**Background**

We are a small firm that builds special field machines to order, mostly for single research stations. These stations measure crop traits on thousands of small plots, and carrying sensors by hand is slow and tramples the plants. They need a driverless field robot that drives in the lanes and measures the plots beside them.

**Goals**

- Carry 12 kg of exchangeable sensors, besides a 24 V, 150 W fluorescence sensor that stays fitted.
- Place them anywhere from 1.2 to 3.0 m beside the vehicle's centreline, with the fluorescence lens 0.4 to 2.9 m above the ground, within 50 mm of the commanded spot.
- Drive at 8 km/h, and measure for 8 hours at an average of 10 kW without a refill or recharge.
- Work the lanes out of season: rear hitch to ISO 730 category 1N lifting 400 kg, and 200 Nm at 540 rpm on a 1 3/8 inch six-spline shaft.
- Let a person on either side, at the rear, at the far end of its reach or with a radio stop all motion.

**Constraints**

- Lanes are 1.5 m wide; the tyres must keep within 1.45 m.
- Parked, it fits a bay 6 m long and 3.3 m high.
- Mass at most 2.5 t, for the trailer.
- On the way to the plots, all wheels bear where left and right ruts differ by 60 mm.
- It stands safely at full reach on a 3° side slope.
- Nothing it gives off may blow at the plot being measured.
- Rain, dust, chaff and air up to 35 °C.
- Sensor mounts take M6 screws on a 50 mm grid.
- Five robots a year, at a build cost under 90,000 euros each without the customer's sensors.
- We weld, machine and assemble; suppliers nearby offer castings, sheet work, plastics, gears, coating, electronics, hydraulics and cutting.

The designer's answer:

## What the boom's reach does to a narrow vehicle

The lane fixes the track, and the reach fixes the tipping moment. I allow 50 kg for the trolley with its fitted instruments, 12 kg of payload and 130 kg for the boom. With the platform 3.4 m out, the moment about the vehicle's centre is 62 × 9.81 × 3.4 + 130 × 9.81 × 1.8 ≈ 4.4 kNm. This moment sizes the mast, slewing drive, deck and axle lock.

## Getting over the plot from one lane

| Choice | Options | Decision |
|---|---|---|
| Reaching the plot | Frame across the plot; jointed arm; mast, boom and trolley | A frame stands in two lanes and is over 3 m wide. An arm's shoulder holds 4.4 kNm, and each change of height also moves the sensor sideways. Mast and boom give one drive per direction. |
| Height | One-stage or two-stage mast | One stage needs 1.12 m to its foot + 0.34 m of carriage + 2.5 m of travel = 3.96 m, over the 3.3 m bay. Two stages. |
| Energy | Battery or diesel | 80 kWh of cells at about 400 euros/kWh takes a third of the cost aim. Diesel: 36 l × 3.2 kWh/l ≈ 115 kWh. |
| Stability | Counterweight or lockable axle | The lock adds far less mass. |

The mast slews 90°, from the right-hand plots to straight ahead. Parked, the boom lies over the hood on two rubber pads, held by toggle clamps. With the slewing axis amidships, the parked length is about 5.2 m with the trolley right out.

Beyond its 90° the boom could swing on into someone. An 80 mm square bar, welded on a corner of the slew seat, therefore stops the mast's base plate 6.7° past either end, where the boom's tip has gone 0.45 m too far. Within the 90° at least 30 mm stay between plate and bar, so that they catch no finger. The drive's peak gives 3.0 kNm. The boom's swing at 5°/s holds 5 J, which give up to 7.3 kNm if its two tubes bend sideways as one beam. Together they press the bar with 10.3 / 0.264 = 39 kN, and its foot bears about 60 MPa.

## An axle that swings, then locks

The front axle swings ±4° on a 50 mm pin. Over the 1,010 mm track this follows 71 mm of height difference.

A free axle is dangerous with the boom out. The tipping line then runs from the right rear tyre to the axle pin and passes only 244 mm from the slewing axis. With the rest of the weight centred near that axis, the righting moment is about 1.3 times the tipping moment. Locked, the line lies under the right tyres, 505 mm out, and the ratio is about 2.8.

The lock is a 63/32 cylinder, 205 mm from the pin. With the axle's whole 10.6 kN on one wheel it holds 10.6 × 505 / 205 = 26 kN, or 84 bar on the full piston. It stands on the boom's side, so the boom presses on that larger area.

The lock, steering and hitch cylinders and the track rod end in forks with the same 20 mm pin in double shear. The lock's 26 kN loads its pins with 26,000 / (2 × 314) = 41 MPa.

## Keeping the boom straight

The boom is two 50 × 80 × 3 tubes. Alone they would sag about 46 mm (25 from the head, 21 from the boom's own weight), most of the 50 mm allowed. Two wire stays, each from a post near the boom's root to a lug 2.87 m out, stiffen that stretch, and their turnbuckles level the tip.

The trolley runs on two size 15 rails under an aluminium beam between the tubes. Each rail has 48 M4 screws over 2,820 mm, in holes with only 0.5 mm of clearance. Fixed threads would have to match over that whole length. Instead, six sliding nut bars per rail carry eight threads each, so only 420 mm has to match. Shims at each tie keep the screws from bending the beam to the weldment.

At full lift the inner mast's lower rollers are 262 mm below the outer mast's upper ones. Each takes about 4.4 / (2 × 0.262) = 8.4 kN. More overlap would need longer, taller rails.

## What each axis needs and gets

| Axis | Need | Drive gives |
|---|---|---|
| Travel | 21.2 kN × (0.15 soft soil + 0.15 ramp) = 6.4 kN | four wheel motors: 4 × 1,000 Nm / 0.325 m = 12.3 kN |
| Steering | 0.7 × 13 kN × 0.1 m ≈ 0.9 kNm, wheels rolling and the boom over the hood | 1.6 kNm |
| Slew | 0.2 kNm on 3°, 0.2 to accelerate | 1.5 kNm; worm holds |
| Lift | 2 × 245 kg × 9.81 + inner mast ≈ 6 kN | two 30 mm plungers at 100 bar: 14 kN |
| Trolley | 62 kg × (0.5 + 1.0 m/s²) = 93 N, plus friction | 450 N |
| Platform | 2 Nm on the slope, 4 to accelerate | 10 Nm; worm holds |
| Hitch | 400 kg × 9.81 × 0.42 m = 1.65 kNm, plus links | 2.0 kNm |
| Power take-off | 200 Nm | 267 Nm at 210 bar, before losses; 43.2 l/min through 80 cm³ = 540 rpm, and the valve adds what leaks |

At 8 km/h the wheels take 65 rpm × 0.398 l × 4 = 104 l/min. A four-way divider gives each wheel its share, so a light wheel cannot take all the oil.

One cylinder lifts the hitch by its left link. The 60/50 mm cross tube carries half the torque over to the right one: 1 kNm gives 46 MPa in shear.

## Making five a year without tooling

The cost aim rules out casting patterns and moulds. Flat plate, stock sections and catalogue drives do the work; only the hood's three formed skins need plugs.

| Pieces | Material | Process and what it asks |
|---|---|---|
| Main plates of frame, axle, knuckles and carriage | S355 | Laser-cut and welded; pin bores finished after welding |
| Slew seat, mast base plate | S355 | Cut 2 and 3 mm over thickness, faced and bored after welding |
| Mast uprights | S355 mast profile, 107 deep | Sawn, welded |
| Pins; bushes | 42CrMo4; phosphor bronze | Turned |
| Boom tubes; slew stop | S355 | Sawn, welded |
| Trolley beam | 6063-T6 | Stock profile, sawn and drilled; rail seats left bare |
| Nut bars | S355 bright flat | Sawn, tapped in a jig |
| Trolley and sensor plates | 6061-T6 | Laser-cut, then machined |
| Lockers; side panels, flaps and skirts | S235; DC01 | Laser-cut; lockers also bent |
| Electrical boxes | 5052-H32 | Laser-cut, bent |
| Fairings, brow | ABS, 2.5 mm | Formed over plugs; drafted sides and rounded shoulders |
| Oil tank | S235 | Bent, welded |
| Lift manifold | S355 | Drilled from three sides, ports spot-faced |

Engine, pumps, wheel motors, slewing drive, lift cylinders, servos and mast rollers are bought.

## Heat and exhaust away from the crop

The boom works on the right, so an insulated tailpipe blows level to the left, 600 mm above the ground. It has 25 mm of air to the plastic fairing. It also blows hot gas into the crop on the left, which may be dry enough to burn: it needs an outlet that mixes in air, and the heat at the lane's edge has to be tested. The cooler's fans move 1.6 m³/s, which 52 kW warms by about 28 K.

## Lines that cross moving joints

- The front motors' hoses swing in a free loop 270 mm ahead of the axle.
- The main travel hoses loop over the pump, so the engine can rock on its rubber mounts.
- Mast cables and the lift hose pass through the slewing ring near its axis, where 90° only twists them.
- One energy chain follows the lift, a second the trolley.
- The laptop's lead starts at the mast cabinet, which slews but doesn't lift.

## Assembly and access

1. Weld and coat the frame; hang the axle; fit knuckles, wheel motors and hitch.
2. Lower in the engine with its pumps; add filters, silencer, cooler and tanks.
3. Fit lockers, hood, deck and wheels. The deck is a separate weldment, bolted on over 1 to 3 mm shims.
4. Bolt on the slewing drive, mast base and outer mast, then lower in the inner mast and carriage.
5. Build rails and nut bars into the beam on the bench, hang it in the boom, and bolt the boom on with eight M16.
6. Add trolley, platform and sensor pod.

Three deck hatches reach the filters, dipstick and coolant cap. Side flaps open the electrics.

## Check against the brief

| Target | Verdict |
|---|---|
| 12 kg payload | To be tested at full reach. The fitted sensor draws 150 / 24 = 6.3 A, and the head is fused at 10 A |
| 1.2 to 3.0 m beside the centreline | Met: platform axis 1.00 to 3.40 m |
| Lens 0.4 to 2.9 m high | Met: 0.32 to 3.23 m |
| Within 50 mm | To be tested, after adding up the errors of tyres, rollers, boom and satellite fix: each millimetre the right tyres sink below the left lowers the platform, 3.0 m out, by (3.0 + 0.505) / 1.01 = 3.5 mm |
| 8 km/h | To be tested: the wheels need 104 l/min, and the 45 cm³ pump gives 117 at 2,590 rpm before leakage |
| 8 h at 10 kW | To be tested: about 11 h at 3.2 kWh/l, but a lightly loaded engine gets less from each litre |
| Hitch, 400 kg | Met by calculation: 4.8 kN at the balls against 3.9 kN. Category 1N isn't fully shown: the span is 400 mm, but both links are welded to one tube, so levelling has to be checked against ISO 730 |
| 200 Nm at 540 rpm | Torque not yet shown: 80 cm³ × 210 bar / 2π = 267 Nm on one shaft, of which motor, valve and lines may lose a quarter; their losses have to be summed. Two in use share it. Speed to be tested: 43 l/min would give only 537 rpm, and less with leakage, so on each robot the valve's flow is set with the shaft under 200 Nm until it turns at 540. That takes 540 × 0.08 = 43.2 l/min plus the leakage; the pump's 57 less the steering's 6 leaves 51, so 7.8 l/min may leak in pump and motor |
| Stops | Buttons by the laptop, on the left side, at the left rear and on the boom's tip, plus radio; to be tested. Missed at the tip with the boom up, where the button is 2.27 + 2 × 0.97 = 4.2 m high: it needs a pull cord that the lift pays out as the boom rises, because one of fixed length would trail on the ground with the button down at 1.3 m; whether it catches in tall crop has to be tested |
| Tyres within 1.45 m | Met driving straight: 1.30 m. Missed at full lock, where the front tyres spread to about 1.5 m, so tight turns belong on the headland. In the lanes the controller must hold each front wheel within 10°: 2 × (285 + 365 cos 10° + 325 sin 10°) = 1,402 mm, which leaves 24 mm a side for the loaded tyres' bulge |
| Bay 6 × 3.3 m | Met: about 5.2 × 2.96 m |
| 2.5 t | Met by estimate: 2.16 t, to be weighed |
| 60 mm ruts | Met with the boom parked: 71 mm |
| 3° slope at full reach | To be tested |
| Nothing blown at the measured plot | Exhaust leaves on the far side; to be tested. The pod's two fans stir the air over the plot: their stream has to be traced, and guided away if it reaches the plants |
| Rain, dust, 35 °C | To be tested |
| M6 on a 50 mm grid | Met: 80 threads, six of them taken by the fitted sensors |
| 90,000 euros | Not costed; diesel, cut plate, stock sections and catalogue drives serve it, but a priced parts list is still needed |

Trade-offs I accept or must still settle:

- Roller play of 0.7 mm over the short overlap tips the platform by about 9 mm, and the carriage adds as much. The boom's weight always takes up this play the same way. A further 0.6 mm of side play does not settle so.
- With the boom out the axle is locked, so a wheel may go light in a rut. The tilt when it drops in has to be added to the 3° slope in the stability sum.
- The laptop tray stands about 260 mm outside the right tyres, 1 m up, and can brush tall crop. It must fold in or come off for measuring.
- The parked boom covers the carrier's satellite antenna; the robot then steers by the one on the head.
- The platform has no hard stops beyond its working range. It needs them, as a fault could wind up its cables and tear them.
- The trolley belt is guarded at its pulleys but its lower run is open; this needs a risk assessment. Contact edges on the trolley and the pulley guards must stop the drive when they meet a hand; how far it runs on has to be tested. How they fit round the buffers, where the trolley closes on its end stops, and how their leads run has to be worked out. The end stops leave room for them: the trolley stays 170 mm from the inner guard and 128 mm from the outer, with 200 and 400 mm of reach to spare. Stops that used nearly the whole rail would let it come within 15 and 33 mm.
- Two fits are tight: the mast's head pads have 0.1 mm of room, and the battery straps' tolerances need checking. The stop board's supply lead turns to its gland only behind the locker divider, as a turn before it would leave 0.6 mm to the sheet's edge.

Open points, none of them in the model below yet:

- Release waits for the pull cord, contact edges, exhaust outlet, platform stops and a laptop tray that folds or unclips.

design.py (build123d, millimetres) builds the pieces and their assembly, and ends with product, the parts list, where each made piece names the folder of its shop programs. Its other words: bodies: what moves as one, the first standing still; joins: how the copies of a body hold; joints: a tree, each at 0 in the pose drawn; stops: copies that meet at the end of a range; loops: pins that close a linkage; couples: gears, screws, belts and cables; rolls: how it runs on the floor; cables: drawn only; order: each copy with the way it comes from, and how far; show: about six seconds of the product at work; along: threaded on before the wire is fixed; carries: the load of its use; yearly: how many are made in a year; spec: the ratings, loads, sizes and flows of such a product; drives: what moves each axis; tools: tool points with their payload. Part 1 of 8:

FILE: design.py
"""FieldCOP: a driverless hydrostatic field carrier with a slewing lift mast, a stayed boom, a trolley and a sensor platform.

x points to the hood, y to the vehicle's left, z up; the origin lies on the ground under the slewing axis."""

import math
from contextlib import contextmanager
from functools import cache

from build123d import *


CUT = Mode.SUBTRACT
SIDES = (-1, 1)
PITCH = {3: 0.5, 4: 0.7, 5: 0.8, 6: 1, 8: 1.25, 10: 1.5, 12: 1.75, 14: 2, 16: 2}
CLEAR = {3: 3.4, 4: 4.5, 5: 5.5, 6: 6.6, 8: 9, 10: 11, 12: 13.5, 14: 15, 16: 17.5}
RIVET_HOLE, RIVET_L, RIVET_GRAMS = {4: 6.1, 5: 7.1, 6: 9.1}, {4: 8, 5: 9, 6: 11}, {4: 1, 5: 1.4, 6: 3}
LEAD_IN, DOWEL_D, DOWEL_L, FINE = 0.5, 10, 30, 1.5
PACKING_T, STEM_HOLE = 2, 16.5  # room between two weldments, shimmed at assembly; hole for an M16 stem


def toward(point, length, angle):
    return point[0] + length * math.cos(math.radians(angle)), point[1] + length * math.sin(math.radians(angle))


def circle_of(count, radius, start=0, centre=(0, 0)):
    return [toward(centre, radius, start + 360 * k / count) for k in range(count)]


def grid(us, vs):
    return [(u, v) for u in us for v in vs]


def pair(half, middle=0):
    return middle - half, middle + half


def row(start, pitch, count):
    return [start + pitch * k for k in range(count)]


# ---- Sizes: frame and wheels
DECK_Z, BODY_Y, REAR_END, DECK_FRONT = 980, 590, -825, 900
AXLE_Z, REAR_X, FRONT_X = 325, -715, 745
TYRE_R, TYRE_W, TYRE_MID, TYRE_LUGS, RIM_R = 325, 290, 170, 18, 152
FRAME_Y, FRAME_T, FRAME_TOP, FLOOR_Z, FLOOR_T = 335, 16, 917, 200, 10
FRAME_IN, FLOOR_TOP = FRAME_Y - FRAME_T, FLOOR_Z + FLOOR_T
ARCH_HALF, ARCH_TOP_HALF, ARCH_Z = 460, 310, 720  # room for the steered tyre
MOTOR_D, MOTOR_FLANGE, MOTOR_BOLTS = 150, 14, circle_of(4, 100, 45)
MOTOR_FLAT, MOTOR_PORT = 68, 38  # side ports: from the motor's axis, and behind its flange
HUB_FACE, DISC_T, WHEEL_STUDS = 150, 6, circle_of(5, 70, 90)  # wheel face 5 x 140
# Front axle
KINGPIN_Y, PIVOT_UP, SWING = 285, 75, 4
KNUCKLE_HALF, KNUCKLE_W, LUG_T, STEER_ARM = 105, 100, 20, (150, 30)
PIN_D, PIN_PLAY, PIN_HEAD, PIN_HEAD_D, PIN_SCREWS = 25, 0.05, 8, 62, grid(pair(22), [0])
BUSH_D, BUSH_PRESS, BUSH_FLANGE, BUSH_FLANGE_D, THRUST_GAP = 32, 0.08, 2.5, 48, 3
GREASE_D, GREASE_TAP, GREASE_CORE, GREASE_CROSS = 8, 9, 6.8, 3.2
AXLE_PIN_D, AXLE_PIN_HEAD_D, AXLE_PIN_SCREWS = 50, 88, grid(pair(35), [0])
AXLE_BUSH_D, AXLE_BUSH_L, AXLE_BUSH_FLANGE_D = 60, 40, 76
BEAM_IN = KNUCKLE_HALF + LUG_T + THRUST_GAP
BEAM_OUT, WEB_X, WEB_T, BOSS_D, CARRIER_X, STEM_Y = BEAM_IN + LUG_T, 50, 12, 80, 62, 80
HOSE_LOOP, LOOP_BEND, FITTING_L = 270, 100, 45  # the wheels' hoses swing free ahead of the axle
WEB_HALF, LOCK_Y, LOCK_LUG_H = 182, -205, 55  # the lock stands on the boom's side, whose load pushes on its whole piston
# Forks and cylinders. Each fork straddles a lug with a bush in it, and its pin is in double shear
EYE_D, EYE_L, EYE_SEAT = 20, 20.2, 23
FORK_W, FORK_GAP, FORK_R, FORK_THROAT, FORK_L = 50, LUG_T + 2, 20, 45, 58
RAM_SIZE, LOCK_SIZE, PISTON_L, GLAND_L, BARREL_WALL = (40, 20, 200), (63, 32, 80), 24, 14, 5  # bore, rod, stroke
RAM_L, LOCK_L = (2 * FORK_L + PISTON_L + GLAND_L + 1.5 * stroke + 1 for _, _, stroke in (RAM_SIZE, LOCK_SIZE))  # pin to pin at half stroke
RAM_PORTS, LOCK_PORTS, PORT_H = (75, 270, 170), (105, 160, 132), 11  # two hoses and the lead, from the barrel's pin
RAM_BASE_Y = RAM_L - KINGPIN_Y + STEER_ARM[1]
# Engine bay
CRANK, ENGINE_FEET, MOUNT_H, FOOT_T = (-330, 420), grid((130, 520), pair(250)), 50, 10
PUMP_SPIGOT, PUMP_BOLTS, PUMP_L, GEAR_PUMP_BOLTS = 101.6, grid(pair(73), [0]), 230, grid(pair(53), [0])  # SAE B and SAE A flanges
PAD_BOLTS = grid(pair(50), [0])
SILENCER, VALVES, VALVE_L, EXPANSION_TANK, TURBO = (1330, 500), (-520, 830), 300, (345, 860), (205, 225)
OIL_FILTER, PRESSURE_FILTER, AIR_FILTER = grid(row(-725, 135, 3), [790])  # upright in a row under the filter hatch
FILTER_OFFSET, FILTER_BASE, FILTER_TOP = 68, (-120, -70), 130
AIR_OFFSET, AIR_OUTLET, AIR_D, COMPRESSOR_INLET = 80, 105, 60, 130
PORT_BOSS, SERVICE_PORT, BRAKE_VALVE_Y = 6, (-510, 250), 100  # the divider takes brake oil on its left, and gives leak oil on its right
COOLER, CORE, COOLER_BOLTS, COOLER_PAD_T = (1195, 750), (430, 626, 110), grid(pair(110), [0]), 6
FAN_SPOTS, COOLER_TANK_TOP = grid([40], pair(156)), 888
TAILPIPE, TAILPIPE_D, TAILPIPE_BORE, TAILPIPE_Y, OUTLET_D, OUTLET_END = (1250, 600), 70, 54, (255, 645), 57, 300
FRAME_AIR, FAIRING_AIR, INSET_AIR = 13, 25, 5  # gaps round the tailpipe
BELLY, BELLY_Z, BELLY_T = (1250, 1482), 392, 3
DIVIDER, DIVIDER_X, DIVIDER_BOLTS = (160, 320, 100), -460, grid(pair(55), pair(130))
MAIN_PORTS, MAIN_PORT_Z, DIVIDER_PORT_Y, MAIN_BEND = (-450, -410), 390, 100, 105  # the pump's right and left hoses each loop over it to the divider's far side
SHIELD, SHIELD_T, SHIELD_SCREWS = (-190, 240, 285, 760), 2, grid((-172, 222), (330, 700))
FRAME_HOLE_D, FRAME_HOLES, FRAME_WINDOW, BACK_HOLE, CARRIER_HOLES = 74, [(-678, 860), (240, 803)], (-150, 200, 300, 620), (120, 790), (-220, -130, -40)
EARTH_SPOT = (-60, -190)
# Hitch to ISO 730 category 1N: span 400, lower points from 200 to 625 above the ground; and power take-offs
HITCH_SPAN, HITCH_RANGE, BALL_D, BALL_W, HOOK_BACK = 400, (-27, 34), 44, 35, 55
HITCH_PIVOT, LINK_L, HITCH_TUBE, HITCH_EAR, HITCH_LUG_T, HITCH_PLAY = (45, 390), 420, (-150, -5), (-160, 55), 14, 1
LINK_Y, HITCH_RAM_Z = (HITCH_SPAN + BALL_W) / 2, HITCH_PIVOT[1] + HITCH_EAR[1] + math.sqrt(RAM_L**2 - HITCH_EAR[0] ** 2)
TOP_LINK_Z, TOP_LINK_L, TOP_LINK_GAP, TOP_PIN_D, LINCH_D = 740, 360, 46, 19, 8
TOP_LINK_SWING = (-2.7, 186.8)  # from the frame's back to the deck's edge
PTO_SPOTS, PTO_BOLTS, PTO_L = grid(pair(100), [600]), grid(pair(48), pair(48)), 140  # a drive shaft's guard of 160 clears cylinder and top link
PTO_D, PTO_DRAIN_X = 90, REAR_END + PTO_L - 10
# Tanks and lockers
TANK_X, TANK_L, TANK_Y, TANK_Z, TANK_T, STRAP_X = 25, 460, (FRAME_Y, 552), (250, 650), 3, pair(150)
TRAY_T, STRAP_W, STRAP_TOP, STRAP_FOOT = 6, 30, 675, 568
FILLER_SPOT, FILLER_THREAD, SPIGOT_H, NECK_D, FILLER_CAP_D = (0, 58), (47.8, 25.4 / 11), 30, 56, 68  # thread G 1 1/2
STRAP_GUIDES = [x for strap in STRAP_X for x in pair(STRAP_W / 2 + 5.5, strap)]
BAFFLE_X, DRAIN_H = -25, 14
HANDHOLE, HANDHOLE_D, HANDHOLE_RIM, HANDHOLE_T, HANDHOLE_SCREWS = (0, 200), 110, 160, 12, circle_of(6, 68)
HANDHOLE_SEAL, HANDHOLE_SQUEEZE, HANDHOLE_COVER_T = 2, 0.3, 4
PANEL_T, SHELF_T, SHELF_Z, LOCKER_FRONT, PANEL_SEAM = 2, 3, 705, 425, 796
PANEL_IN = BODY_Y - PANEL_T
WALL_X, WALL_MID, WALL_SCREWS, WALL_LAP = (REAR_END, -180, LOCKER_FRONT), (SHELF_Z + FRAME_TOP - 2) / 2, pair(58), 20
SHELF_BOLTS, SKIRT_REAR, SKIRT_FRONT = grid((-720, -100, 390), [738]), -467, 450
SKIRT_SCREWS, SKIRT_FOOT_SCREWS = grid((-380, 0, 380), [680]), grid(pair(190, TANK_X), [278])
LATCH_X, LATCH_Z, LATCH_CASE, LATCH_THROW, LATCH_SCREWS = (-700, 45), 779, (44, 22), 7, grid(pair(38), [0])
LATCH_SPOTS, COUPLING_SPOTS, KEY_SPOT = grid(LATCH_X, [LATCH_Z]), grid((430, 530), pair(50)), (400, 849)
HINGE_W, HINGE_R, HINGE_T, HINGE_SCREWS = 50, 3, 2, grid(pair(16), [-20])
MAIN_SWITCH_SPOT, MAIN_SWITCH_D, MAIN_SWITCH_SCREWS, REAR_STOP = (430, 0), 48, grid(pair(32), [0]), (535, 55)  # on the left locker's rear wall
BOARD_TERMINALS = {"supply": (-30, -28), "stop loop": (0, -28), "radio": (30, -28), "carrier enable": (-15, 28), "mast enable": (15, 28)}
BATTERY, BATTERY_SPOTS, STRAP_REACH = (278, 175, 190), grid((-480, 235), [470]), 160
BOARD, BOARD_T, BOARD_HOLES, BOARD_SPOT, STANDOFF_L = (100, 70), 1.6, grid(pair(45), pair(30)), (-78, -460), 12
RELAY_BOX, RELAY_BOX_SCREWS, RELAY_GLAND_Z = (130, 140, 70), grid(pair(59), [0]), 18  # it stands a quarter turn round
# Hood
HOOD_T, HOOD_TOP, HOOD_Y, HOOD_KNEE = 2, 912, 390, 1060
HOOD_SLOPES, BAR, BAR_SCREWS = ((270, -5), (235, -12)), (30, 15), pair(360)
HOOD_BEND = toward((HOOD_KNEE, HOOD_TOP), *HOOD_SLOPES[0])
HOOD_END = toward(HOOD_BEND, *HOOD_SLOPES[1])
HOOD_BAR_X, HOOD_BAR_DOWN = (560, 960), 105
NOSE_TOP, NOSE_TILT, NOSE_L, NOSE_T, NOSE_BARS = (1618, 735), 18, 410, 3, (-110, -330)
NOSE_LAMPS = grid(row(-270, 135, 5), [-55])
# Fairing: corners (x, z, radius) at its base; for the edge after each corner, its draft and the width of its shoulder
# The arch's edge lies 25 above the tyre at full swing
FAIRING = [(475, 714, 8), (655, 905, 40), (1060, 905, 1500), (1380, 875, 1200), (1618, 812, 40), (1622, 725, 120), (1498, 335, 25), (1272, 335, 20), (1098, 714, 60)]
FAIRING_EDGES = [(0.05, 10), (0.05, 22), (0.05, 22), (0.05, 22), (0.17, 32), (0.17, 32), (0.05, 10), (0.05, 18), (0.05, 18)]
FAIRING_DEPTH, SHOULDER, FAIRING_WALL, RECESS = 220, 22, 2.5, 3
INSET = [(573, 714, 3), (678, 822, 25), (1170, 815, 1200), (1535, 762, 15), (1392, 468, 25), (1222, 456, 3), (1108, 714, 60)]
FAIRING_POSTS, POST_D, FORMED_PLAY, WASHER_T = [(760, 780), (1420, 720), (1330, 590)], 20, 0.15, 1.6
INSET_Y = HOOD_Y + FAIRING_DEPTH - RECESS + FAIRING_WALL
BROW_Z, BROW_HALF, BROW_DEPTH, BROW_SCOOP, BROW_WALL, BROW_SCREWS = (740, 836), 384, 62, 6, 2.5, grid(pair(200), [792])
# Deck
DECK_T, DECK_TUBE, SEAT_TUBE, SEAT_T, SEAT_HALF = 3, (40, 60, 3), (60, 60, 4), 20, 262
DECK_MID, DECK_CROSS, SEAT_CROSS = FRAME_TOP + DECK_TUBE[1] / 2, (REAR_END + 20, 680), pair(230)
SEAT_Z = DECK_Z - DECK_T + SEAT_T
DECK_LUG_X, DECK_LUG_BOLTS = (REAR_END + 60, *SEAT_CROSS), grid(pair(14), [870])
DECK_SCREWS, CROSS_SCREWS, DECK_SEAM = grid((-760, -300, 100, 660), pair(BODY_Y - 20)), pair(90), 1
RAIL_TUBE, RAIL_END, RAIL_Y, RAIL_Z = (30, 30, 3), -1160, 530, 950
RAIL_OPEN = 150  # half of the gap that the top link rises through; each half of the rail has a leg at both ends
REST_TUBE, REST_SLOPE, REST_KNEE, REST_BAR_X, REST_PAD_H, PAD_SQUEEZE, CLAMP_Y = 80, 20, (1222, 1170), 1345, 40, 3, 160
REST_FOOT_X, REST_TOP = DECK_CROSS[1] + DECK_TUBE[0] / 2 + 4, REST_KNEE[1] + REST_TUBE / 2
CLAMP_SCREWS, ANTENNA_SPOT, ANTENNA_Z, UNC_D = grid([0], pair(20)), (1440, 0), 1165, 15.875  # antenna thread 5/8-11 UNC
CONDUIT_Y, CONDUIT_D, CONDUIT_BOLTS = -250, 66, grid([0], pair(46))
CONDUIT = [(REAR_END - 8, 850), (-1060, 850, 150), (-1330, 770, 85), (-1330, 990, 110), (-1030, 1100, 300), (-760, 1035, 400), (-380, 1035)]
GUARD_X, GUARD_Y, GUARD_H, GUARD_SCREWS = (-795, -500), (-480, -180), 128, grid((-760, -535), (-495, -165))
GUARD_ARCH, CONDUIT_CLIP_RIB = [(-787, 12, 3), (-787, 84, 48), (-732, 84, 3), (-732, 12, 3)], 31
LAPTOP_SPOT, LAPTOP_TURN, LAPTOP_Z, SPACER_H, SPACER_D, LAPTOP_SCREWS = (395, -640), 12, 1001, 17, 25, grid((290, 520), [-BODY_Y + 20])
AERIAL_SPOT = (-740, 130)
DECK_STOP = (180, -510)  # beside the laptop
DECK_SOCKET, DECK_SOCKET_H, DECK_SOCKET_STEM = (350, -440), 12, 24  # behind the laptop
PLUG_THREAD_L, PLUG_RISE, PLUG_REACH = 8, 19, 38
HATCH_X, HATCH_Y, HATCH_W, HATCH_LAP, HATCH_HINGES = (SEAT_CROSS[1] + SEAT_TUBE[0] / 2, 430), 237, 166, 10, pair(50)
FILTER_HATCH_X, FILTER_HATCH_Y, FILTER_HATCH_W = (DECK_CROSS[0] + DECK_TUBE[0] / 2, -365), 248, 180

# ---- Sizes: slewing drive and mast
SLEW_TOP, SLEW_FLANGE, WORM_X = 1085, 12, -245
SLEW_BOLTS, RING_BOLTS = [p for p in circle_of(16, 232, 11.25) if p[0] > -180], circle_of(16, 180, 11.25)
SEAT_BORE, SLEW_PILOT, SEAT_DOWEL, RING_DOWEL = 220, 4, (232, 0), (180, 0)
TOOLING_HOLES = grid(pair(110), pair(100))  # both seats are screwed down by these while they are faced
BASE_T, BASE_X, BASE_Y, BASE_WALL, CHEEK_T, CHEEK_TOP, CHEEK_FLANGE = 15, 425, 130, 100, 6, 1700, (110, 50)
BASE_Z = SLEW_TOP + BASE_T
SLEW_STOP, SLEW_STOP_CUT = (166, 246), 35  # a square bar of 80, this far from the slewing axis both ways, and its cut edge
SLEW_SPARE = math.degrees(math.atan2(*SLEW_STOP) - math.asin((BASE_Y + 6) / math.hypot(*SLEW_STOP)))  # from the working range to the stop
MAST_Y, MAST_DEPTH, MAST_WALL = -15, 107, 14  # rolled mast profile with a track of 79, left bare; drawn with even walls and no root radius
MAST_BACK, MAST_FOOT = MAST_Y + MAST_DEPTH / 2, BASE_Z + BASE_T
INNER_X, INNER_LEG, INNER_Z = 243, 32, (1612, 3410)
HEAD_TIE, HEAD_TIE_Z, HEAD_TIE_SLOTS, HEAD_TIE_SLOT = (30, 40), 3362, row(-150, 60, 6), (40, 12, 5)
CARRIAGE_STOP, TRACK = (220, 3415), MAST_DEPTH - 2 * MAST_WALL
OUTER_X, OUTER_LEG, OUTER_TOP = 320, 40, 2920
LIFT_DOWN, LIFT_UP = 482, 973  # of the inner mast; the carriage goes twice as far
RAM_X, RAM_D, RAM_ROD, RAM_TOP = 347, 50, 30, 2875
FOOT_BOLTS, STAY_Z, STAY_BOLTS = grid((290, 380), pair(80)), 1660, pair(40)
TIE_Y, TIE, TIE_Z, TOP_TIE_Z, TOP_TIE_T, TOP_TIE_BACK = 125, (15, 80), (1980, 2420), 2845, 25, 170
EYEBOLT_SPOTS = grid(pair(400), [45])
ROLLER_D, ROLLER_H, ROLLER_SEAT, ROLLER_PILOT, PAD_T = 78.3, 28.7, 12, (25, 4), 20
FOOT_ROLLER_Z, HEAD_ROLLER_Z, HEAD_PAD_BOLTS, CARRIAGE_ROLLER_Z = 1645, 2880, grid(pair(24), [20]), (2125, 2385)
FOOT_ROLLER_X = INNER_X + MAST_WALL + PAD_T
CHAIN_X, SHEAVE, SHEAVE_R, SHEAVE_L, ANCHOR_Z = 196, (63, 3315), 38, 25.2, (2210, 2420)
CHAIN_Y, ANCHOR_RISE, CLEVIS_H = pair(SHEAVE_R, SHEAVE[0]), 20, 40
MANIFOLD, MANIFOLD_BOLTS, MANIFOLD_PORTS = (120, 30, 60), grid(pair(18), [-12]), (-36, 0, 36)
CABINET, CABINET_X, CABINET_BOLTS = (680, 450, 198), -100, grid(pair(200), pair(200))
LAPTOP_LEAD_X, LAPTOP_TIE_Z = 65, 1180  # the lead hangs from the cabinet to a tie inside the base's back wall
CABINET_Z, CABINET_GLANDS = sum(TIE_Z) / 2, grid(row(-80, 45, 9), [90]) + [(LAPTOP_LEAD_X - CABINET_X, 45)]
BOX_T, LID_H = 2, 20
LINK_W, LINK_H, LINK_PITCH, LINK_END_L, LINK_END_HOLES = 170, 60, 62, 50, pair(35)
LIFT_CHAIN_X, LIFT_CHAIN_Y, LIFT_CHAIN_Z, LIFT_CHAIN_LOW = 527, (-100, 140), (2400, 2885), 1745
CARRIAGE_X, CARRIAGE_T, CARRIAGE_FACE, CARRIAGE_TOP, CRADLE_Y = 180, 16, -175, 2500, -500
FINGER_GAP = 30  # the lowered carriage stays so far above the base's wall, and its plate 29 beside it; ISO 13854 asks 25
ROOT_BOLTS, ROOT_DOWELS = grid(pair(55), (2235, 2455)) + grid(pair(130), (2330, 2400)), grid(pair(55), [2300])
JUNCTION, JUNCTION_SPOT, JUNCTION_BOLTS = (180, 200, 108), (-420, 2405), grid(pair(45), [-60, 60])
JUNCTION_GLANDS = grid((-50, 0, 50), [50])

# ---- Sizes: boom, trolley and platform
BOOM_Z, BOOM_TUBE, BOOM_X, BOOM_TIP, TIP_T = 2210, (50, 80, 3), 125, -3750, 8
BOOM_ROOT, BOOM_TOP, BOOM_MID, BOOM_OUT = CARRIAGE_FACE - CARRIAGE_T, BOOM_Z + BOOM_TUBE[1], BOOM_Z + BOOM_TUBE[1] / 2, BOOM_X + BOOM_TUBE[0] / 2
BOOM_TIES, BOOM_TIE_T, TIE_SCREWS = row(-790, -470, 7), 8, LINK_END_HOLES
GUARD_START, GUARD_W, RIB_Y, SLING_LUG_Y = -1770, 20, (-1770, -2320, -2835, -3470), -2570
STRIP_START, STRIP_SLOTS = -545, row(-590, -75, 16)
KEEPER_D, KEEPER_HEAD, KEEPER_OUT, KEEPER_SPOT = 12, (18, 4), 18, (-REST_BAR_X - BOOM_TUBE[0] / 2, -24)  # from the middle of the tube
POST_Y, POST_TOP, POST_TUBE, POST_BAR_Z = -610, 2520, 40, 2470
STAY_X, STAY_PINS = 145, ((-2870, 2335), (POST_Y, 2545))
TROUGH_W, TROUGH_H, TROUGH_T, TROUGH_Y = 186, 70, 2, (-3740, -760)
TROUGH_FLOOR = BOOM_TOP + BOOM_TIE_T + TROUGH_T
TROUGH_JOINT = BOOM_TIES[3] - 10  # two lengths meet on a tie
AXIS_BEAM, AXIS_Y, GUIDE_X, GUIDE_H, GUIDE_PITCH = (120, 70, 8), (-3650, -700), 40, 24, 60
GUIDE_SCREWS = row(-3585, GUIDE_PITCH, 48)
T_SLOT_NECK, T_SLOT_ROOM, T_SLOT_WALL = (6, 2.5), (12.5, 5), 3  # width and depth between the lips and behind them
NUT_BAR, NUT_BAR_HOLES, NUT_BAR_GAP = (12, 4), 8, 4
NUT_BAR_Y, NUT_BAR_END = GUIDE_SCREWS[::NUT_BAR_HOLES], (GUIDE_PITCH - NUT_BAR_GAP) / 2
AXIS_Z, RAIL_SEAT = BOOM_TOP - AXIS_BEAM[1], 1  # the rails' seats are as deep as the beam's shims are thick
SCREW_RIB = (16, 14)  # width and depth of the metal round each M6 that hangs the beam
PULLEY_Y, IDLER_Y, BELT_Z, PULLEY_D, BELT_W, BELT_T = -660, -3690, 2236, 49.8, 16, 1.5  # AT5: a back of 1.5 under teeth of 1.2
PULLEY_TEETH, BELT_PITCH, SHIM_T, SHIMS = 32, 5, 3, 2
BELT_STRETCH = 10  # the belt is cut two teeth shorter than its way, which is its pretension
BELT_CUT = 2 * (PULLEY_Y - IDLER_Y) + PULLEY_TEETH * BELT_PITCH - BELT_STRETCH
GEAR_SHAFT_D, KEY, KEY_X, KEYWAY = 14, (28, 5), 7, (3, 2.3)  # DIN 6885: length and side of the key, depths in shaft and hub
KEY_FLOOR = GEAR_SHAFT_D / 2 - KEYWAY[0]
GUARD_T, GUARD_FLOOR, PULLEY_GUARD_SCREWS, IDLER_GUARD_SCREWS = 2, 2204, grid([-44], pair(22)), grid([12], pair(16))
SWITCH_X, SWITCH_GAP, SWITCH_LEAD, SWITCH_LUG_Z, SWITCH_L = -82, 2, 30, (2218, 2222), 50  # it trips 30 before the buffer
GEAR_X, GEAR_BOLTS, TENSION_BOLTS = 34, circle_of(4, 32, 45), grid([20], pair(13, BELT_Z))
TROLLEY_Y, TROLLEY_OUT, TROLLEY_IN, TROLLEY_T, TROLLEY_HALF = -3345, 55, 2345, 10, (150, 130)
TROLLEY_TOP = AXIS_Z - GUIDE_H
TROLLEY_Z = TROLLEY_TOP - TROLLEY_T
BLOCK_SPOTS, BLOCK_SCREWS = grid(pair(GUIDE_X), pair(90)), grid(pair(13), pair(13))  # size 15 guide
GRIP_Y, GRIP_TEETH, GRIP_SCREWS, GRIP_SUNK_SCREWS, GRIP_SINK, BUFFER_L = 50, 16, grid(pair(15), (24, 66)), grid(pair(15), (-66, -24)), (10, 5.5), 15
STOP_SPOT, STOP_DEPTH, STOP_SCREWS = (-58, 2266), 48, grid(pair(27), [-20])
END_CAP, END_CAP_SPOT, END_CAP_SCREWS, TIP_SCREWS = (130, 66), (105, 2247), grid(pair(55), pair(24)), grid([-159], pair(24, 2247))
HOOP_X, HOOP_Y, HOOP_Z, HOOP_D, HOOP_WALL, HOOP_R, HOOP_FOOT, HOOP_BOLTS = 250, -90, 2715, 34, 2, 90, 6, grid([0], pair(29))
SKY_Z, SKY_SLOPE, SKY_L, SKY_BAR, SKY_LUG_SCREWS = 2585, 38, 465, (40, 8), grid((40, 75), [0])
LOGGER, LOGGER_Z, LOGGER_PLATE_T, LOGGER_SCREWS, LOGGER_GLAND = (250, 200, 110), 2455, 6, grid(pair(137), pair(20)), (10, 50)
HEAD_CHAIN_FIXED, HEAD_CHAIN_LOOP, HEAD_CHAIN_END, HEAD_CHAIN_TOP = BOOM_TIES[3] + LINK_END_L / 2, -3635, -3350, 2690
HEAD_SHELF_Z, HEAD_BOX, HEAD_BOX_BOLTS, HEAD_BOX_GLANDS = 2750, (340, 300, 118), grid(pair(140), pair(120)), grid((10, 65, 120), [50])
WEATHER_SCREWS, HEAD_ANTENNA, ANTENNA_LEAD = circle_of(3, 35, 90), (115, 85), (96, 85)
HEAD_DATA_GLANDS = grid((-60, 60), [80])
HEAD_WALL_SCREWS, HEAD_EARTH_SCREW, HOOP_TIES = grid([50], (60, 85)), (-95, 40), row(2380, 100, 3)
TABLE_H, TABLE_BOLTS, TABLE_OUT, HUB_BOLTS, HOUSING_SCREWS = 64, grid(pair(48), pair(48)), 10, circle_of(4, 28), grid(pair(50), pair(50))
PLATE, PLATE_Z, GRID = (700, 310, 12), 2055, 50  # M6 on a 50 grid
GRID_HOLES = [p for p in grid(row(-325, GRID, 14), row(-125, GRID, 6)) if math.hypot(*p) > GRID]
GROOVES, GROOVE, EDGE_SCREWS, PROFILE = [x for x in row(-300, GRID, 13) if x], (8, 3), (-325, -75, 75, 325), 20
EDGE_INSET, SONAR_SPOT = 2.5, (385, -125)
EDGE_SPOTS = grid(EDGE_SCREWS, pair((PLATE[1] - PROFILE) / 2 - EDGE_INSET))
POD, POD_X, POD_Z, POD_T, POD_POST, POD_END_T = (260, 210, 580), -104, 1318, 2, 15, 3
POD_ROWS, FAN_Z, FAN_SCREWS, VENT_Z = row(35, 128, 5), 452, grid(pair(57), pair(57)), 505
POD_BAR, POD_BAR_SCREWS, VENT_SCREWS, HOLDER_SPOT = (170, 10), (-75, 0, 75), grid(pair(52), pair(52, VENT_Z)), (104, 535)
POD_POSTS = grid(pair(POD[0] / 2 - POD_T - POD_POST / 2), pair(POD[1] / 2 - POD_T - POD_POST / 2))
HANGER, HANGER_SCREWS, HANGER_HEAD, HANGER_BOLTS = (20, 50), grid(pair(13), (230, 345, 425)), 8, grid([75], pair(75)) + grid([-25], pair(75))
HANGER_X = POD_X + POD[0] / 2

# ---- Materials and finishes
S355, S235, DC01, STAINLESS, ALU, ALU_SHEET = "structural steel S355", "mild steel S235", "steel DC01", "stainless steel 304", "aluminium 6061-T6", "aluminium 5052-H32"
YELLOW, GREY, DARK, SILVER, WHITE, BOX_GREY = "#f0cb05 paint", "#55575d paint", "#232427 paint", "#c9ccce paint", "#dfe2dc paint", "#cfd1cb paint"
BLACK, ZINC, BRIGHT = "#18181a plastic", "zinc steel", "aluminium"
PIECES = {}


def made(name, material, finish, **more):
    """Enters a piece that the shop makes in the parts list."""
    PIECES[name] = {"folder": name.lower().replace(" ", "_"), "material": material, "finish": finish, **more}
    return cache


def bought(name, sold_as, finish, grams, **more):
    """Enters a unit that is bought in the parts list."""
    PIECES[name] = {"bought": sold_as, "finish": finish, "grams": grams, **more}
    return cache


# ---- Features. Each works on the open BuildPart. Spots and outlines lie across the axis, as (y, z), (x, z) or (x, y); a and b lie along it.
def spot_at(spot, axis, a):
    u, v = spot
    return {"x": (a, u, v), "y": (u, a, v), "z": (u, v, a)}[axis]


def across(axis, a):
    return {"x": Plane.YZ.offset(a), "y": Plane.XZ.offset(-a), "z": Plane.XY.offset(a)}[axis]


def shifted(spots, *centres):
    return [(u + cu, v + cv) for cu, cv in centres for u, v in spots]


def threads(d, spots, axis, a, b, male=False, pitch=None):
    return [{"male": male, "d": d, "pitch": pitch or PITCH[d], "from": spot_at(p, axis, a), "to": spot_at(p, axis, b)} for p in spots]


def contour(corners, closed=True):
    """Straights through corners (u, v), each rounded if it has a radius as well."""
    turns = []
    for k, corner in enumerate(corners):
        here = Vector(corner[:2])
        if len(corner) == 2:
            turns.append([here])
            continue
        back, on = ((Vector(corners[j % len(corners)][:2]) - here).normalized() for j in (k - 1, k + 1))
        half, r = math.radians(back.get_angle(on)) / 2, corner[2]
        turns.append([here + back * (r / math.tan(half)), here + (back + on).normalized() * (r / math.sin(half) - r), here + on * (r / math.tan(half))])
    edges = []
    for turn, following in zip(turns, turns[1:] + [turns[0] if closed else None]):
        if len(turn) == 3:
            edges.append(Edge.make_three_point_arc(*turn))
        if following and (following[0] - turn[-1]).length > 1e-6:
            edges.append(Edge.make_line(turn[-1], following[0]))
    return Wire(edges)


def moved_in(corners, distances):
    """The corners of a clockwise outline whose edges have each moved in by their distance."""
    out = []
    for k, corner in enumerate(corners):
        a, b, c = (Vector(corners[j % len(corners)][:2]) for j in (k - 1, k, k + 1))
        u, v = (b - a).normalized(), (c - b).normalized()
        p, q = b + Vector(u.Y, -u.X) * distances[k - 1], b + Vector(v.Y, -v.X) * distances[k]
        meet = p + u * ((q - p).cross(v).Z / u.cross(v).Z)
        out.append((meet.X, meet.Y, math.copysign(1, -u.cross(v).Z)))
    return out


def rectangle(u0, u1, v0, v1, r=0):
    return [(u, v, r) if r else (u, v) for u, v in ((u0, v0), (u0, v1), (u1, v1), (u1, v0))]


def band(path, t, r):
    """The section of a strip t thick that is bent along a centre line, with inner radius r unless a corner has its own."""
    faces = []
    for side in (-t / 2, t / 2):
        face = []
        for k, corner in enumerate(path):
            ways = [(Vector(path[j + 1][:2]) - Vector(path[j][:2])).normalized() for j in (k - 1, k) if 0 <= j < len(path) - 1]
            u, v = ways[0], ways[-1]
            point = Vector(corner[:2]) + Vector(-u.Y - v.Y, u.X + v.X) * (side / (1 + u.dot(v)))
            radius = [(corner[2] if len(corner) == 3 else r) + t / 2 - side * math.copysign(1, u.cross(v).Z)] if len(ways) == 2 else []
            face.append((point.X, point.Y, *radius))
        faces.append(face)
    return faces[0] + faces[1][::-1]


def stretch(sketch, axis, a, b, mode):
    extrude(sketch.sketch, amount=abs(b - a), dir=spot_at((0, 0), axis, math.copysign(1, b - a)), mode=mode)


def plates(outlines, axis, a, b, mode=Mode.ADD):
    with BuildSketch(across(axis, a)) as sketch:
        add([Face(contour(outline)) for outline in outlines])
    stretch(sketch, axis, a, b, mode)


def plate(outline, axis, a, b, mode=Mode.ADD):
    plates([outline], axis, a, b, mode)


def block(xs, ys, zs, mode=Mode.ADD):
    plate(rectangle(*xs, *ys), "z", *zs, mode)


def rods(d, spots, axis, a, b, mode=Mode.ADD):
    with BuildSketch(across(axis, a)) as sketch:
        with Locations(*spots):
            Circle(d / 2)
    stretch(sketch, axis, a, b, mode)


def rod(d, axis, a, b, spot=(0, 0)):
    rods(d, [spot], axis, a, b)


def holes(d, spots, axis, a, b):
    rods(d, spots, axis, a, b, CUT)


def slots(length, width, spots, axis, a, b, angle=0):
    with BuildSketch(across(axis, a)) as sketch:
        with Locations(*spots):
            SlotOverall(length, width, rotation=angle)
    stretch(sketch, axis, a, b, CUT)


def hexagon(flats, axis, a, b, mode=Mode.ADD):
    plate(circle_of(6, flats / math.sqrt(3)), axis, a, b, mode)


def turned(profile, axis="z", spots=((0, 0),), mode=Mode.ADD):
    """Revolves a profile of (radius, place along the axis) about each spot."""
    way, out = Vector(spot_at((0, 0), axis, 1)), Vector(spot_at((1, 0), axis, 0))
    for spot in spots:
        with BuildSketch(Plane(spot_at(spot, axis, 0), x_dir=out, z_dir=out.cross(way))) as sketch:
            add(Face(contour(profile)))
        revolve(sketch.sketch, Axis(spot_at(spot, axis, 0), way), mode=mode)


def tapped(d, spots, axis, a, b):
    """Blind threads from a to b, with the core hole and the drill's point beyond."""
    way, core = math.copysign(1, b - a), (d - PITCH[d]) / 2
    end = b + way * 3 * PITCH[d]
    turned([(0, a), (d / 2, a), (d / 2, b), (core, b), (core, end), (0, end + way * core / math.tan(math.radians(59)))], axis, spots, CUT)


def seats(d, spots, axis, a, b):
    """Reamed or bored holes from a to b, with a lead-in at b."""
    turned([(0, a), (d / 2, a), (d / 2, b - math.copysign(LEAD_IN, b - a)), (d / 2 + LEAD_IN, b), (0, b)], axis, spots, CUT)


def folded(path, t, axis, a, b, r=None):
    plate(band(path, t, r or t), axis, a, b)


def hollow(size, axis, a, b):
    """Rectangular hollow section (width, height, wall) about the axis."""
    w, h, wall = size
    plate(rectangle(*pair(w / 2), *pair(h / 2), 2 * wall), axis, a, b)
    plate(rectangle(*pair(w / 2 - wall), *pair(h / 2 - wall), wall), axis, a, b, CUT)


def channel(w, h, wall, length):
    """An upright channel w wide with its back on the axis and its legs, h long, toward +y."""
    plate([(-w / 2, 0), (w / 2, 0), (w / 2, h), (w / 2 - wall, h), (w / 2 - wall, wall), (wall - w / 2, wall), (wall - w / 2, h), (-w / 2, h)], "z", 0, length)


def pan(length, width, height, t=BOX_T):
    """A folded box that stands on z = 0 and is open at the top."""
    for axis, along, over in (("x", length, width), ("y", width, length)):
        side = (over - t) / 2
        folded([(-side, height), (-side, t / 2), (side, t / 2), (side, height)], t, axis, *pair(along / 2 - 2 * t))
        plates([rectangle(*pair(t / 2, s * side), 2 * t, height) for s in SIDES], axis, *pair(along / 2 - t - 0.2))


def pipe(d, path, axis, a, mode=Mode.ADD):
    """A round section swept along a path that lies across the axis at a."""
    line = across(axis, a) * contour(path, closed=False)
    with BuildSketch(Plane(line @ 0, z_dir=line % 0)) as sketch:
        Circle(d / 2)
    sweep(sketch.sketch, line, mode=mode)


# ---- Standard parts. Every screw that has no lock nut is set with medium thread locker; from M12 up they are class 10.9.
CAP_HEAD = {3: (5.5, 2.5), 4: (7, 3), 5: (8.5, 4), 6: (10, 5), 8: (13, 6), 10: (16, 8), 12: (18, 10), 16: (24, 14)}
BUTTON_HEAD = {3: (5.7, 2), 4: (7.6, 2.5), 5: (9.5, 3), 6: (10.5, 4), 8: (14, 5)}
NUT = {4: (7, 3.2), 5: (8, 4.7), 6: (10, 5.2), 10: (16, 8.4), 12: (18, 10.8), 14: (21, 12.8), 16: (24, 14.8)}


@cache
def make_cap_screw(d, length):
    head, key = CAP_HEAD[d]
    with BuildPart() as p:
        turned([(0, -length), (0.4 * d, -length), (d / 2, 0.1 * d - length), (d / 2, 0), (head / 2, 0), (head / 2, 0.9 * d), (head / 2 - 0.1 * d, d), (0, d)])
        hexagon(key, "z", 0.45 * d, d, CUT)
    return p.part


@cache
def make_button_screw(d, length):
    head, key = BUTTON_HEAD[d]
    with BuildPart() as p:
        turned([(0, -length), (0.4 * d, -length), (d / 2, 0.1 * d - length), (d / 2, 0), (head / 2, 0), (head / 2, 0.08 * d), (0.45 * head, 0.22 * d), (0.62 * key, 0.55 * d), (0, 0.55 * d)])
        hexagon(key, "z", 0.2 * d, 0.55 * d, CUT)
    return p.part


@cache
def make_nut(d):
    with BuildPart() as p:
        hexagon(NUT[d][0], "z", 0, NUT[d][1])
        holes(d, [(0, 0)], "z", 0, NUT[d][1])
    return p.part


@cache
def make_lock_nut(d):
    flats, height = NUT[d]
    with BuildPart() as p:
        add(make_nut(d))
        turned([(d / 2, height), (0.47 * flats, height), (0.4 * flats, height + 0.3 * d), (d / 2, height + 0.3 * d)])
    return p.part


@cache
def make_rivet_nut(d):
    """As set, flush with the sheet; the bulge behind the sheet is left out"""
    length, out = RIVET_L[d], RIVET_HOLE[d] / 2
    with BuildPart() as p:
        turned([(d / 2, -length), (out, -length), (out, 0), (d / 2 + 0.2, 0), (d / 2 + 0.2, -3), (d / 2, -3)])
    return p.part


@bought("Grease nipple", "grease nipple DIN 71412 A, M8", ZINC, 5, threads=threads(GREASE_D, [(0, 0)], "z", 0, -6, male=True))
def make_grease_nipple():
    with BuildPart() as p:
        turned([(1, -6), (GREASE_D / 2, -6), (GREASE_D / 2, 0), (2.4, 0), (2.4, 6), (3.25, 7.5), (2, 9.5), (1, 9.5)])
        hexagon(9, "z", 0, 3)
    return p.part


def shoulder_screw(length):
    with BuildPart() as p:
        turned([(0, -22), (7, -22), (8, -21), (8, 0), (EYE_D / 2 - 0.03, 0), (EYE_D / 2 - 0.03, length), (15, length), (15, length + 13), (14, length + 14), (0, length + 14)])
        hexagon(10, "z", length + 6, length + 14, CUT)
    return p.part


SHOULDER_THREAD, FORK_PIN_L = threads(16, [(0, 0)], "z", 0, -22, male=True), FORK_W + 0.2


@bought("Shoulder screw", "shoulder screw ISO 7379 20 x 20 M16, class 12.9, with locking patch", "blackened steel", 160, material="alloy steel 42CrMo4", threads=SHOULDER_THREAD)
def make_shoulder_screw():
    """The belt's idler turns on its ground shoulder."""
    return shoulder_screw(EYE_L)


@bought("Sheave screw", "shoulder screw ISO 7379 20 x 25 M16, class 12.9, with locking patch", "blackened steel", 172, material="alloy steel 42CrMo4", threads=SHOULDER_THREAD)
def make_sheave_screw():
    return shoulder_screw(SHEAVE_L)


@bought("Fork pin", "shoulder screw ISO 7379 20 x 50 M16, class 12.9", "blackened steel", 235, material="alloy steel 42CrMo4", threads=SHOULDER_THREAD)
def make_fork_pin():
    """Its lock nut seats on the shoulder, so that it squeezes neither fork nor lug."""
    return shoulder_screw(FORK_PIN_L)


@bought("Eye bush", "wrapped steel bush with PTFE lining, ISO 3547 20 x 23 x 20", "bronze", 15, material="steel DC01")
def make_eye_bush():
    bore, out, half = EYE_D / 2 + 0.01, EYE_SEAT / 2 + 0.03, LUG_T / 2
    with BuildPart() as p:
        turned([(bore, -half), (out - LEAD_IN, -half), (out, LEAD_IN - half), (out, half - LEAD_IN), (out - LEAD_IN, half), (bore, half)])
    return p.part


PIECES["Cable gland"] = {"bought": "GLAND M16", "finish": "#d8d8d2 plastic"}
PIECES["Gland nut"] = {"bought": "ISO4035 M16x1.5"}
PIECES["Switch nut"] = {"bought": "ISO4035 M8x1"}
PIECES["Washer"] = {"bought": "ISO7089 M6"}
PIECES["Dowel"] = {"bought": f"ISO2338 {DOWEL_D}x{DOWEL_L}"}
PIECES["Standoff"] = {"bought": f"STANDOFF M3x{STANDOFF_L}"}
PIECES["Set screw"] = {"bought": "ISO4026 M5x6"}


@cache
def make_cable_gland():
    with BuildPart() as p:
        turned([(0, -8), (8, -8), (8, 0), (7.6, 0), (7.6, 5.5), (10.6, 5.5), (10.6, 19), (7.6, 25), (0, 25)])
        hexagon(19, "z", 0, 3.5)
        holes(10, [(0, 0)], "z", -8, 25)
    return p.part


@cache
def make_gland_nut():
    with BuildPart() as p:
        hexagon(24, "z", 0, 8)
        holes(16, [(0, 0)], "z", 0, 8)
    return p.part


@cache
def make_switch_nut():
    with BuildPart() as p:
        hexagon(13, "z", 0, 4)
        holes(8, [(0, 0)], "z", 0, 4)
    return p.part


@cache
def make_washer():
    with BuildPart() as p:
        rod(12, "z", 0, WASHER_T)
        holes(6.4, [(0, 0)], "z", 0, WASHER_T)
    return p.part


@cache
def make_dowel():
    with BuildPart() as p:
        turned([(0, 0), (4, 0), (5, 1), (5, 29), (4, 30), (0, 30)])
    return p.part


@cache
def make_standoff():
    with BuildPart() as p:
        rod(4.2, "z", 0, STANDOFF_L)
        holes(3, [(0, 0)], "z", 0, STANDOFF_L)
    return p.part


@cache
def make_set_screw():
    with BuildPart() as p:
        turned([(0, -6), (1.9, -6), (2.5, -5.4), (2.5, 0), (0, 0)])
        hexagon(2.5, "z", -2.3, 0, CUT)
    return p.part


# ---- Frame
NOSE = Pos(NOSE_TOP[0], 0, NOSE_TOP[1]) * Rot(0, NOSE_TILT, 0)
HOOD_SLOPE = Pos(HOOD_BEND[0], 0, HOOD_BEND[1]) * Rot(0, -HOOD_SLOPES[1][1], 0)
HOOD_BARS = [*(Pos(x, 0, HOOD_TOP - HOOD_T) for x in HOOD_BAR_X), HOOD_SLOPE * Pos(HOOD_BAR_DOWN, 0, -HOOD_T)]


def in_side_view(place, x, z):
    point = (place * Pos(x, 0, z)).position
    return point.X, point.Z

@made("Frame side", S355, DARK)
def make_frame_side():
    """Arched over the steered wheel; the hood's bars lie on its top and front edges."""
    t, under = pair(FRAME_T / 2), HOOD_T + BAR[1]
    nose = [in_side_view(NOSE, -NOSE_T - BAR[1], z) for z in (-370, -85)]
    hood = [in_side_view(HOOD_SLOPE, x, -under) for x in (200, 0)]
    arch = [(FRONT_X + s * dx, z, 40) for s, dx, z in ((-1, ARCH_HALF, 480), (-1, ARCH_TOP_HALF, ARCH_Z), (1, ARCH_TOP_HALF, ARCH_Z), (1, ARCH_HALF, 480), (1, ARCH_HALF, nose[0][1]))]
    with BuildPart() as p:
        plate([(REAR_END, FLOOR_Z), (FRONT_X - ARCH_HALF, FLOOR_Z), *arch, *nose, *hood, (HOOD_KNEE - 20, HOOD_TOP - under), (LOCKER_FRONT, HOOD_TOP - under, 8), (LOCKER_FRONT, FRAME_TOP), (REAR_END, FRAME_TOP)], "y", *t)
        plate(rectangle(*FRAME_WINDOW, 50), "y", *t, CUT)
        holes(MOTOR_D + 1, [(REAR_X, AXLE_Z)], "y", *t)
        holes(FRAME_HOLE_D, FRAME_HOLES, "y", *t)
        holes(16, shifted(MOTOR_BOLTS, (REAR_X, AXLE_Z)), "y", *t)
        holes(CLEAR[8], shifted(PAD_BOLTS, OIL_FILTER, PRESSURE_FILTER, AIR_FILTER, EXPANSION_TANK, SILENCER, VALVES) + shifted(COOLER_BOLTS, COOLER), "y", *t)
        holes(TAILPIPE_D + 2 * FRAME_AIR, [TAILPIPE], "y", *t)
        holes(4, ears("Sensor node"), "y", *t)
        holes(12, shifted(DECK_LUG_BOLTS, *grid(DECK_LUG_X, [0])), "y", *t)
        holes(8, SHELF_BOLTS, "y", *t)
        holes(6, shifted(grid(STRAP_X, [STRAP_TOP]), (TANK_X, 0)) + SHIELD_SCREWS, "y", *t)
    return p.part


@made("Frame floor", S355, DARK)
def make_frame_floor():
    with BuildPart() as p:
        block((REAR_END + FRAME_T, FRONT_X - ARCH_HALF), pair(FRAME_IN), (0, FLOOR_T))
        holes(CLEAR[12], shifted(ENGINE_FEET, (CRANK[0], 0)), "z", 0, FLOOR_T)
        holes(90, [(0, 0)], "z", 0, FLOOR_T)  # for the sump plug
        holes(8, [EARTH_SPOT], "z", 0, FLOOR_T)
        holes(CLEAR[10], shifted(DIVIDER_BOLTS, (DIVIDER_X, 0)), "z", 0, FLOOR_T)
    return p.part


@made("Frame back", S355, DARK)
def make_frame_back():
    with BuildPart() as p:
        block((0, FRAME_T), pair(FRAME_IN), (FLOOR_Z, FRAME_TOP))
        holes(91, PTO_SPOTS, "x", 0, FRAME_T)
        holes(10, shifted(PTO_BOLTS, *PTO_SPOTS), "x", 0, FRAME_T)
        holes(56, [(CONDUIT_Y, CONDUIT[0][1])], "x", 0, FRAME_T)
        holes(FRAME_HOLE_D, [BACK_HOLE], "x", 0, FRAME_T)
        holes(6, shifted(CONDUIT_BOLTS, (CONDUIT_Y, CONDUIT[0][1])), "x", 0, FRAME_T)
    return p.part


CARRIER_Z, PIVOT_Z = (720, 880), AXLE_Z + PIVOT_UP
SWING_STOP = (BEAM_OUT - PIVOT_UP) / math.cos(math.radians(SWING)) + STEM_Y * math.tan(math.radians(SWING))


@made("Axle carrier", S355, DARK)
def make_axle_carrier():
    """Hangs between the frame's sides and carries the axle's pin; the origin lies on that pin."""
    t, (low, high) = pair(FRAME_T / 2), (z - PIVOT_Z for z in CARRIER_Z)
    half = [(FRAME_IN, high), (FRAME_IN, low), (STEM_Y + 8, low, 20), (STEM_Y + 8, 20, 60), (50, -58, 30)]
    with BuildPart() as p:
        plate(half + [(-y, *rest) for y, *rest in half[::-1]], "x", *t)
        seats(AXLE_PIN_D, [(0, 0)], "x", *t)
        holes(8, AXLE_PIN_SCREWS, "x", *t)
        holes(FRAME_HOLE_D, grid(CARRIER_HOLES, [(low + high) / 2]), "x", *t)
    return p.part


@made("Swing stop", S355, DARK)
def make_swing_stop():
    """Boxes the two carriers in; the axle's top plate meets its lower edge."""
    with BuildPart() as p:
        block(pair(CARRIER_X), pair(WEB_T / 2), (SWING_STOP, CARRIER_Z[0] - PIVOT_Z))
    return p.part


@made("Lock bridge", S355, DARK)
def make_lock_bridge():
    """Lies between the carriers and takes the axle lock's thrust."""
    with BuildPart() as p:
        block(pair(CARRIER_X), pair(55), (0, LUG_T))
    return p.part


@made("Lock lug", S355, DARK)
def make_lock_lug():
    """One stands on the axle and one hangs from the bridge; the origin lies on its pin."""
    t = pair(LUG_T / 2)
    with BuildPart() as p:
        plate([(-38, -LOCK_LUG_H), (-25, 28, 22), (25, 28, 22), (38, -LOCK_LUG_H)], "x", *t)
        seats(EYE_SEAT, [(0, 0)], "x", *t)
    return p.part


@made("Belly guard", S235, DARK)
def make_belly_guard():
    """Keeps the crop off the silencer and lets the cooling air in"""
    with BuildPart() as p:
        block(BELLY, pair(FRAME_IN), (0, BELLY_T))
        slots(190, 12, grid([sum(BELLY) / 2], row(-288, 24, 25)), "z", 0, BELLY_T)
    return p.part


@made("Hood bar", S235, DARK)
def make_hood_bar():
    with BuildPart() as p:
        block(pair(BAR[0] / 2), pair(HOOD_Y - 10), (-BAR[1], 0))
        holes(6, grid([0], BAR_SCREWS), "z", -BAR[1], 0)
    return p.part


@made("Fairing post", S355, DARK)
def make_fairing_post():
    length = INSET_Y - FAIRING_WALL - FRAME_Y
    with BuildPart() as p:
        rod(POST_D, "z", 0, length)
        tapped(6, [(0, 0)], "z", length, length - 16)
    return p.part


@made("Tank tray", S235, DARK)
def make_tank_tray():
    edge, floor = PANEL_IN - TRAY_T / 2, TANK_Z[0] - TRAY_T / 2
    with BuildPart() as p:
        folded([(FRAME_Y, floor), (edge, floor), (edge, TANK_Z[0] + 45)], TRAY_T, "x", *pair(TANK_L / 2 + 5))
        holes(6, shifted(SKIRT_FOOT_SCREWS, (-TANK_X, 0)), "y", PANEL_IN - TRAY_T, PANEL_IN)
        holes(6, grid(STRAP_X, [STRAP_FOOT]), "z", TANK_Z[0] - TRAY_T, TANK_Z[0])
        holes(44, [(0, sum(TANK_Y) / 2)], "z", TANK_Z[0] - TRAY_T, TANK_Z[0])  # for the drain plug
    return p.part


# ---- Front axle; its origin lies on the wheels' axis
@made("Axle plate", S355, DARK)
def make_axle_plate():
    end, spots = KINGPIN_Y + 38, grid([0], pair(KINGPIN_Y))
    quarter = [(WEB_X + 8, 190, 60), (36, end, 30)]
    with BuildPart() as p:
        plate([(sx * x, sy * y, r) for sx, sy, way in ((1, 1, 1), (-1, 1, -1), (-1, -1, 1), (1, -1, -1)) for x, y, r in quarter[::way]], "z", 0, LUG_T)
        seats(PIN_D, spots, "z", 0, LUG_T)
        holes(8, shifted(PIN_SCREWS, *spots), "z", 0, LUG_T)
    return p.part


@made("Axle web", S355, DARK)
def make_axle_web():
    with BuildPart() as p:
        block(pair(WEB_T / 2), pair(WEB_HALF), pair(BEAM_IN))
        holes(BOSS_D + 0.4, [(0, PIVOT_UP)], "x", *pair(WEB_T / 2))
        holes(80, grid(pair(90), [-40]), "x", *pair(WEB_T / 2))
    return p.part


@made("Axle boss", S355, DARK)
def make_axle_boss():
    half, bore, out = CARRIER_X - THRUST_GAP, AXLE_BUSH_D / 2, BOSS_D / 2
    with BuildPart() as p:
        turned([(bore + LEAD_IN, -half), (out - LEAD_IN, -half), (out, LEAD_IN - half), (out, half - LEAD_IN), (out - LEAD_IN, half), (bore + LEAD_IN, half), (bore, half - LEAD_IN), (bore, LEAD_IN - half)])
    return p.part


@made("Cylinder lug", S355, DARK)
def make_cylinder_lug():
    """Its root takes all of the web that lies beside the carrier."""
    root, t = WEB_X - STEER_ARM[0], pair(LUG_T / 2)
    inner, outer = STEM_Y + 16 - RAM_BASE_Y, WEB_HALF - RAM_BASE_Y
    with BuildPart() as p:
        plate([(root, inner), (root, outer), (-18, 28, 40), (28, 28, 26), (28, -28, 26), (-28, -36, 20), (root + 12, inner)], "z", *t)
        seats(EYE_SEAT, [(0, 0)], "z", *t)
    return p.part


def flanged_bush(pin, seat, length, flange):
    """Its bore closes to the pin's size when it is pressed in."""
    bore, out = (pin + BUSH_PRESS) / 2, (seat + BUSH_PRESS) / 2
    with BuildPart() as p:
        turned([(bore + LEAD_IN, -length), (out - LEAD_IN, -length), (out, LEAD_IN - length), (out, 0), (flange / 2, 0), (flange / 2, BUSH_FLANGE), (bore + LEAD_IN, BUSH_FLANGE), (bore, BUSH_FLANGE - LEAD_IN), (bore, LEAD_IN - length)])
    return p.part


@made("Flanged bush", "phosphor bronze", "bronze")
def make_flanged_bush():
    return flanged_bush(PIN_D, BUSH_D, LUG_T, BUSH_FLANGE_D)


@made("Axle bush", "phosphor bronze", "bronze")
def make_axle_bush():
    """Peak drive, weight and lock together press it with 29 MPa."""
    return flanged_bush(AXLE_PIN_D, AXLE_BUSH_D, AXLE_BUSH_L, AXLE_BUSH_FLANGE_D)


KINGPIN_GREASE, AXLE_PIN_GREASE = 1.5 * LUG_T + THRUST_GAP, CARRIER_X + FRAME_T


def headed_pin(d, length, head_d, screw_spots, outlet):
    """Grease goes in at the head and comes out across the pin, outlet below it."""
    r, head, core, floor = (d - PIN_PLAY) / 2, head_d / 2, GREASE_CORE / 2, -outlet - 2
    with BuildPart() as p:
        turned([(0, -length), (r - 1, -length), (r, 1 - length), (r, 0), (head, 0), (head, PIN_HEAD - LEAD_IN), (head - LEAD_IN, PIN_HEAD), (0, PIN_HEAD)])
        holes(CLEAR[8], screw_spots, "z", 0, PIN_HEAD)
        turned([(0, PIN_HEAD), (GREASE_D / 2, PIN_HEAD), (GREASE_D / 2, PIN_HEAD - GREASE_TAP), (core, PIN_HEAD - GREASE_TAP), (core, floor), (0, floor - 0.6 * core)], mode=CUT)
        holes(GREASE_CROSS, [(0, -outlet)], "x", 0, r)
    return p.part


@made("Kingpin", "alloy steel 42CrMo4", ZINC)
def make_kingpin():
    return headed_pin(PIN_D, 2 * LUG_T + THRUST_GAP - 1, PIN_HEAD_D, PIN_SCREWS, KINGPIN_GREASE)


@made("Axle pin", "alloy steel 42CrMo4", ZINC)
def make_axle_pin():
    return headed_pin(AXLE_PIN_D, 2 * (CARRIER_X + FRAME_T), AXLE_PIN_HEAD_D, AXLE_PIN_SCREWS, AXLE_PIN_GREASE)


KNUCKLE_FACE = FRAME_Y - KINGPIN_Y


@made("Knuckle plate", S355, DARK)
def make_knuckle_plate():
    t = (KNUCKLE_FACE - FRAME_T, KNUCKLE_FACE)
    with BuildPart() as p:
        block(pair(KNUCKLE_W), t, pair(KNUCKLE_HALF))
        holes(MOTOR_D + 1, [(0, 0)], "y", *t)
        holes(16, MOTOR_BOLTS, "y", *t)
    return p.part


def knuckle_lug(arm):
    t, (reach, inward) = pair(LUG_T / 2), STEER_ARM
    rear = [(-reach - 27, -inward - 28, 24), (-reach - 27, 22 - inward, 24), (-KNUCKLE_W, 20, 30)] if arm else [(-30, -36, 30), (-KNUCKLE_W, 20)]
    with BuildPart() as p:
        plate([(-KNUCKLE_W, KNUCKLE_FACE), (KNUCKLE_W, KNUCKLE_FACE), (KNUCKLE_W, 20), (30, -36, 30), *rear], "z", *t)
        holes(BUSH_D, [(0, 0)], "z", *t)
        if arm:
            seats(EYE_SEAT, [(-reach, -inward)], "z", *t)
    return p.part


@made("Knuckle lug", S355, DARK)
def make_knuckle_lug():
    return knuckle_lug(arm=False)


@made("Steering arm", S355, DARK)
def make_steering_arm():
    return knuckle_lug(arm=True)


@made("Track rod", S355, DARK)
def make_track_rod():
    with BuildPart() as p:
        rod(25, "y", *pair(KINGPIN_Y - STEER_ARM[1] - FORK_L))
    return p.part
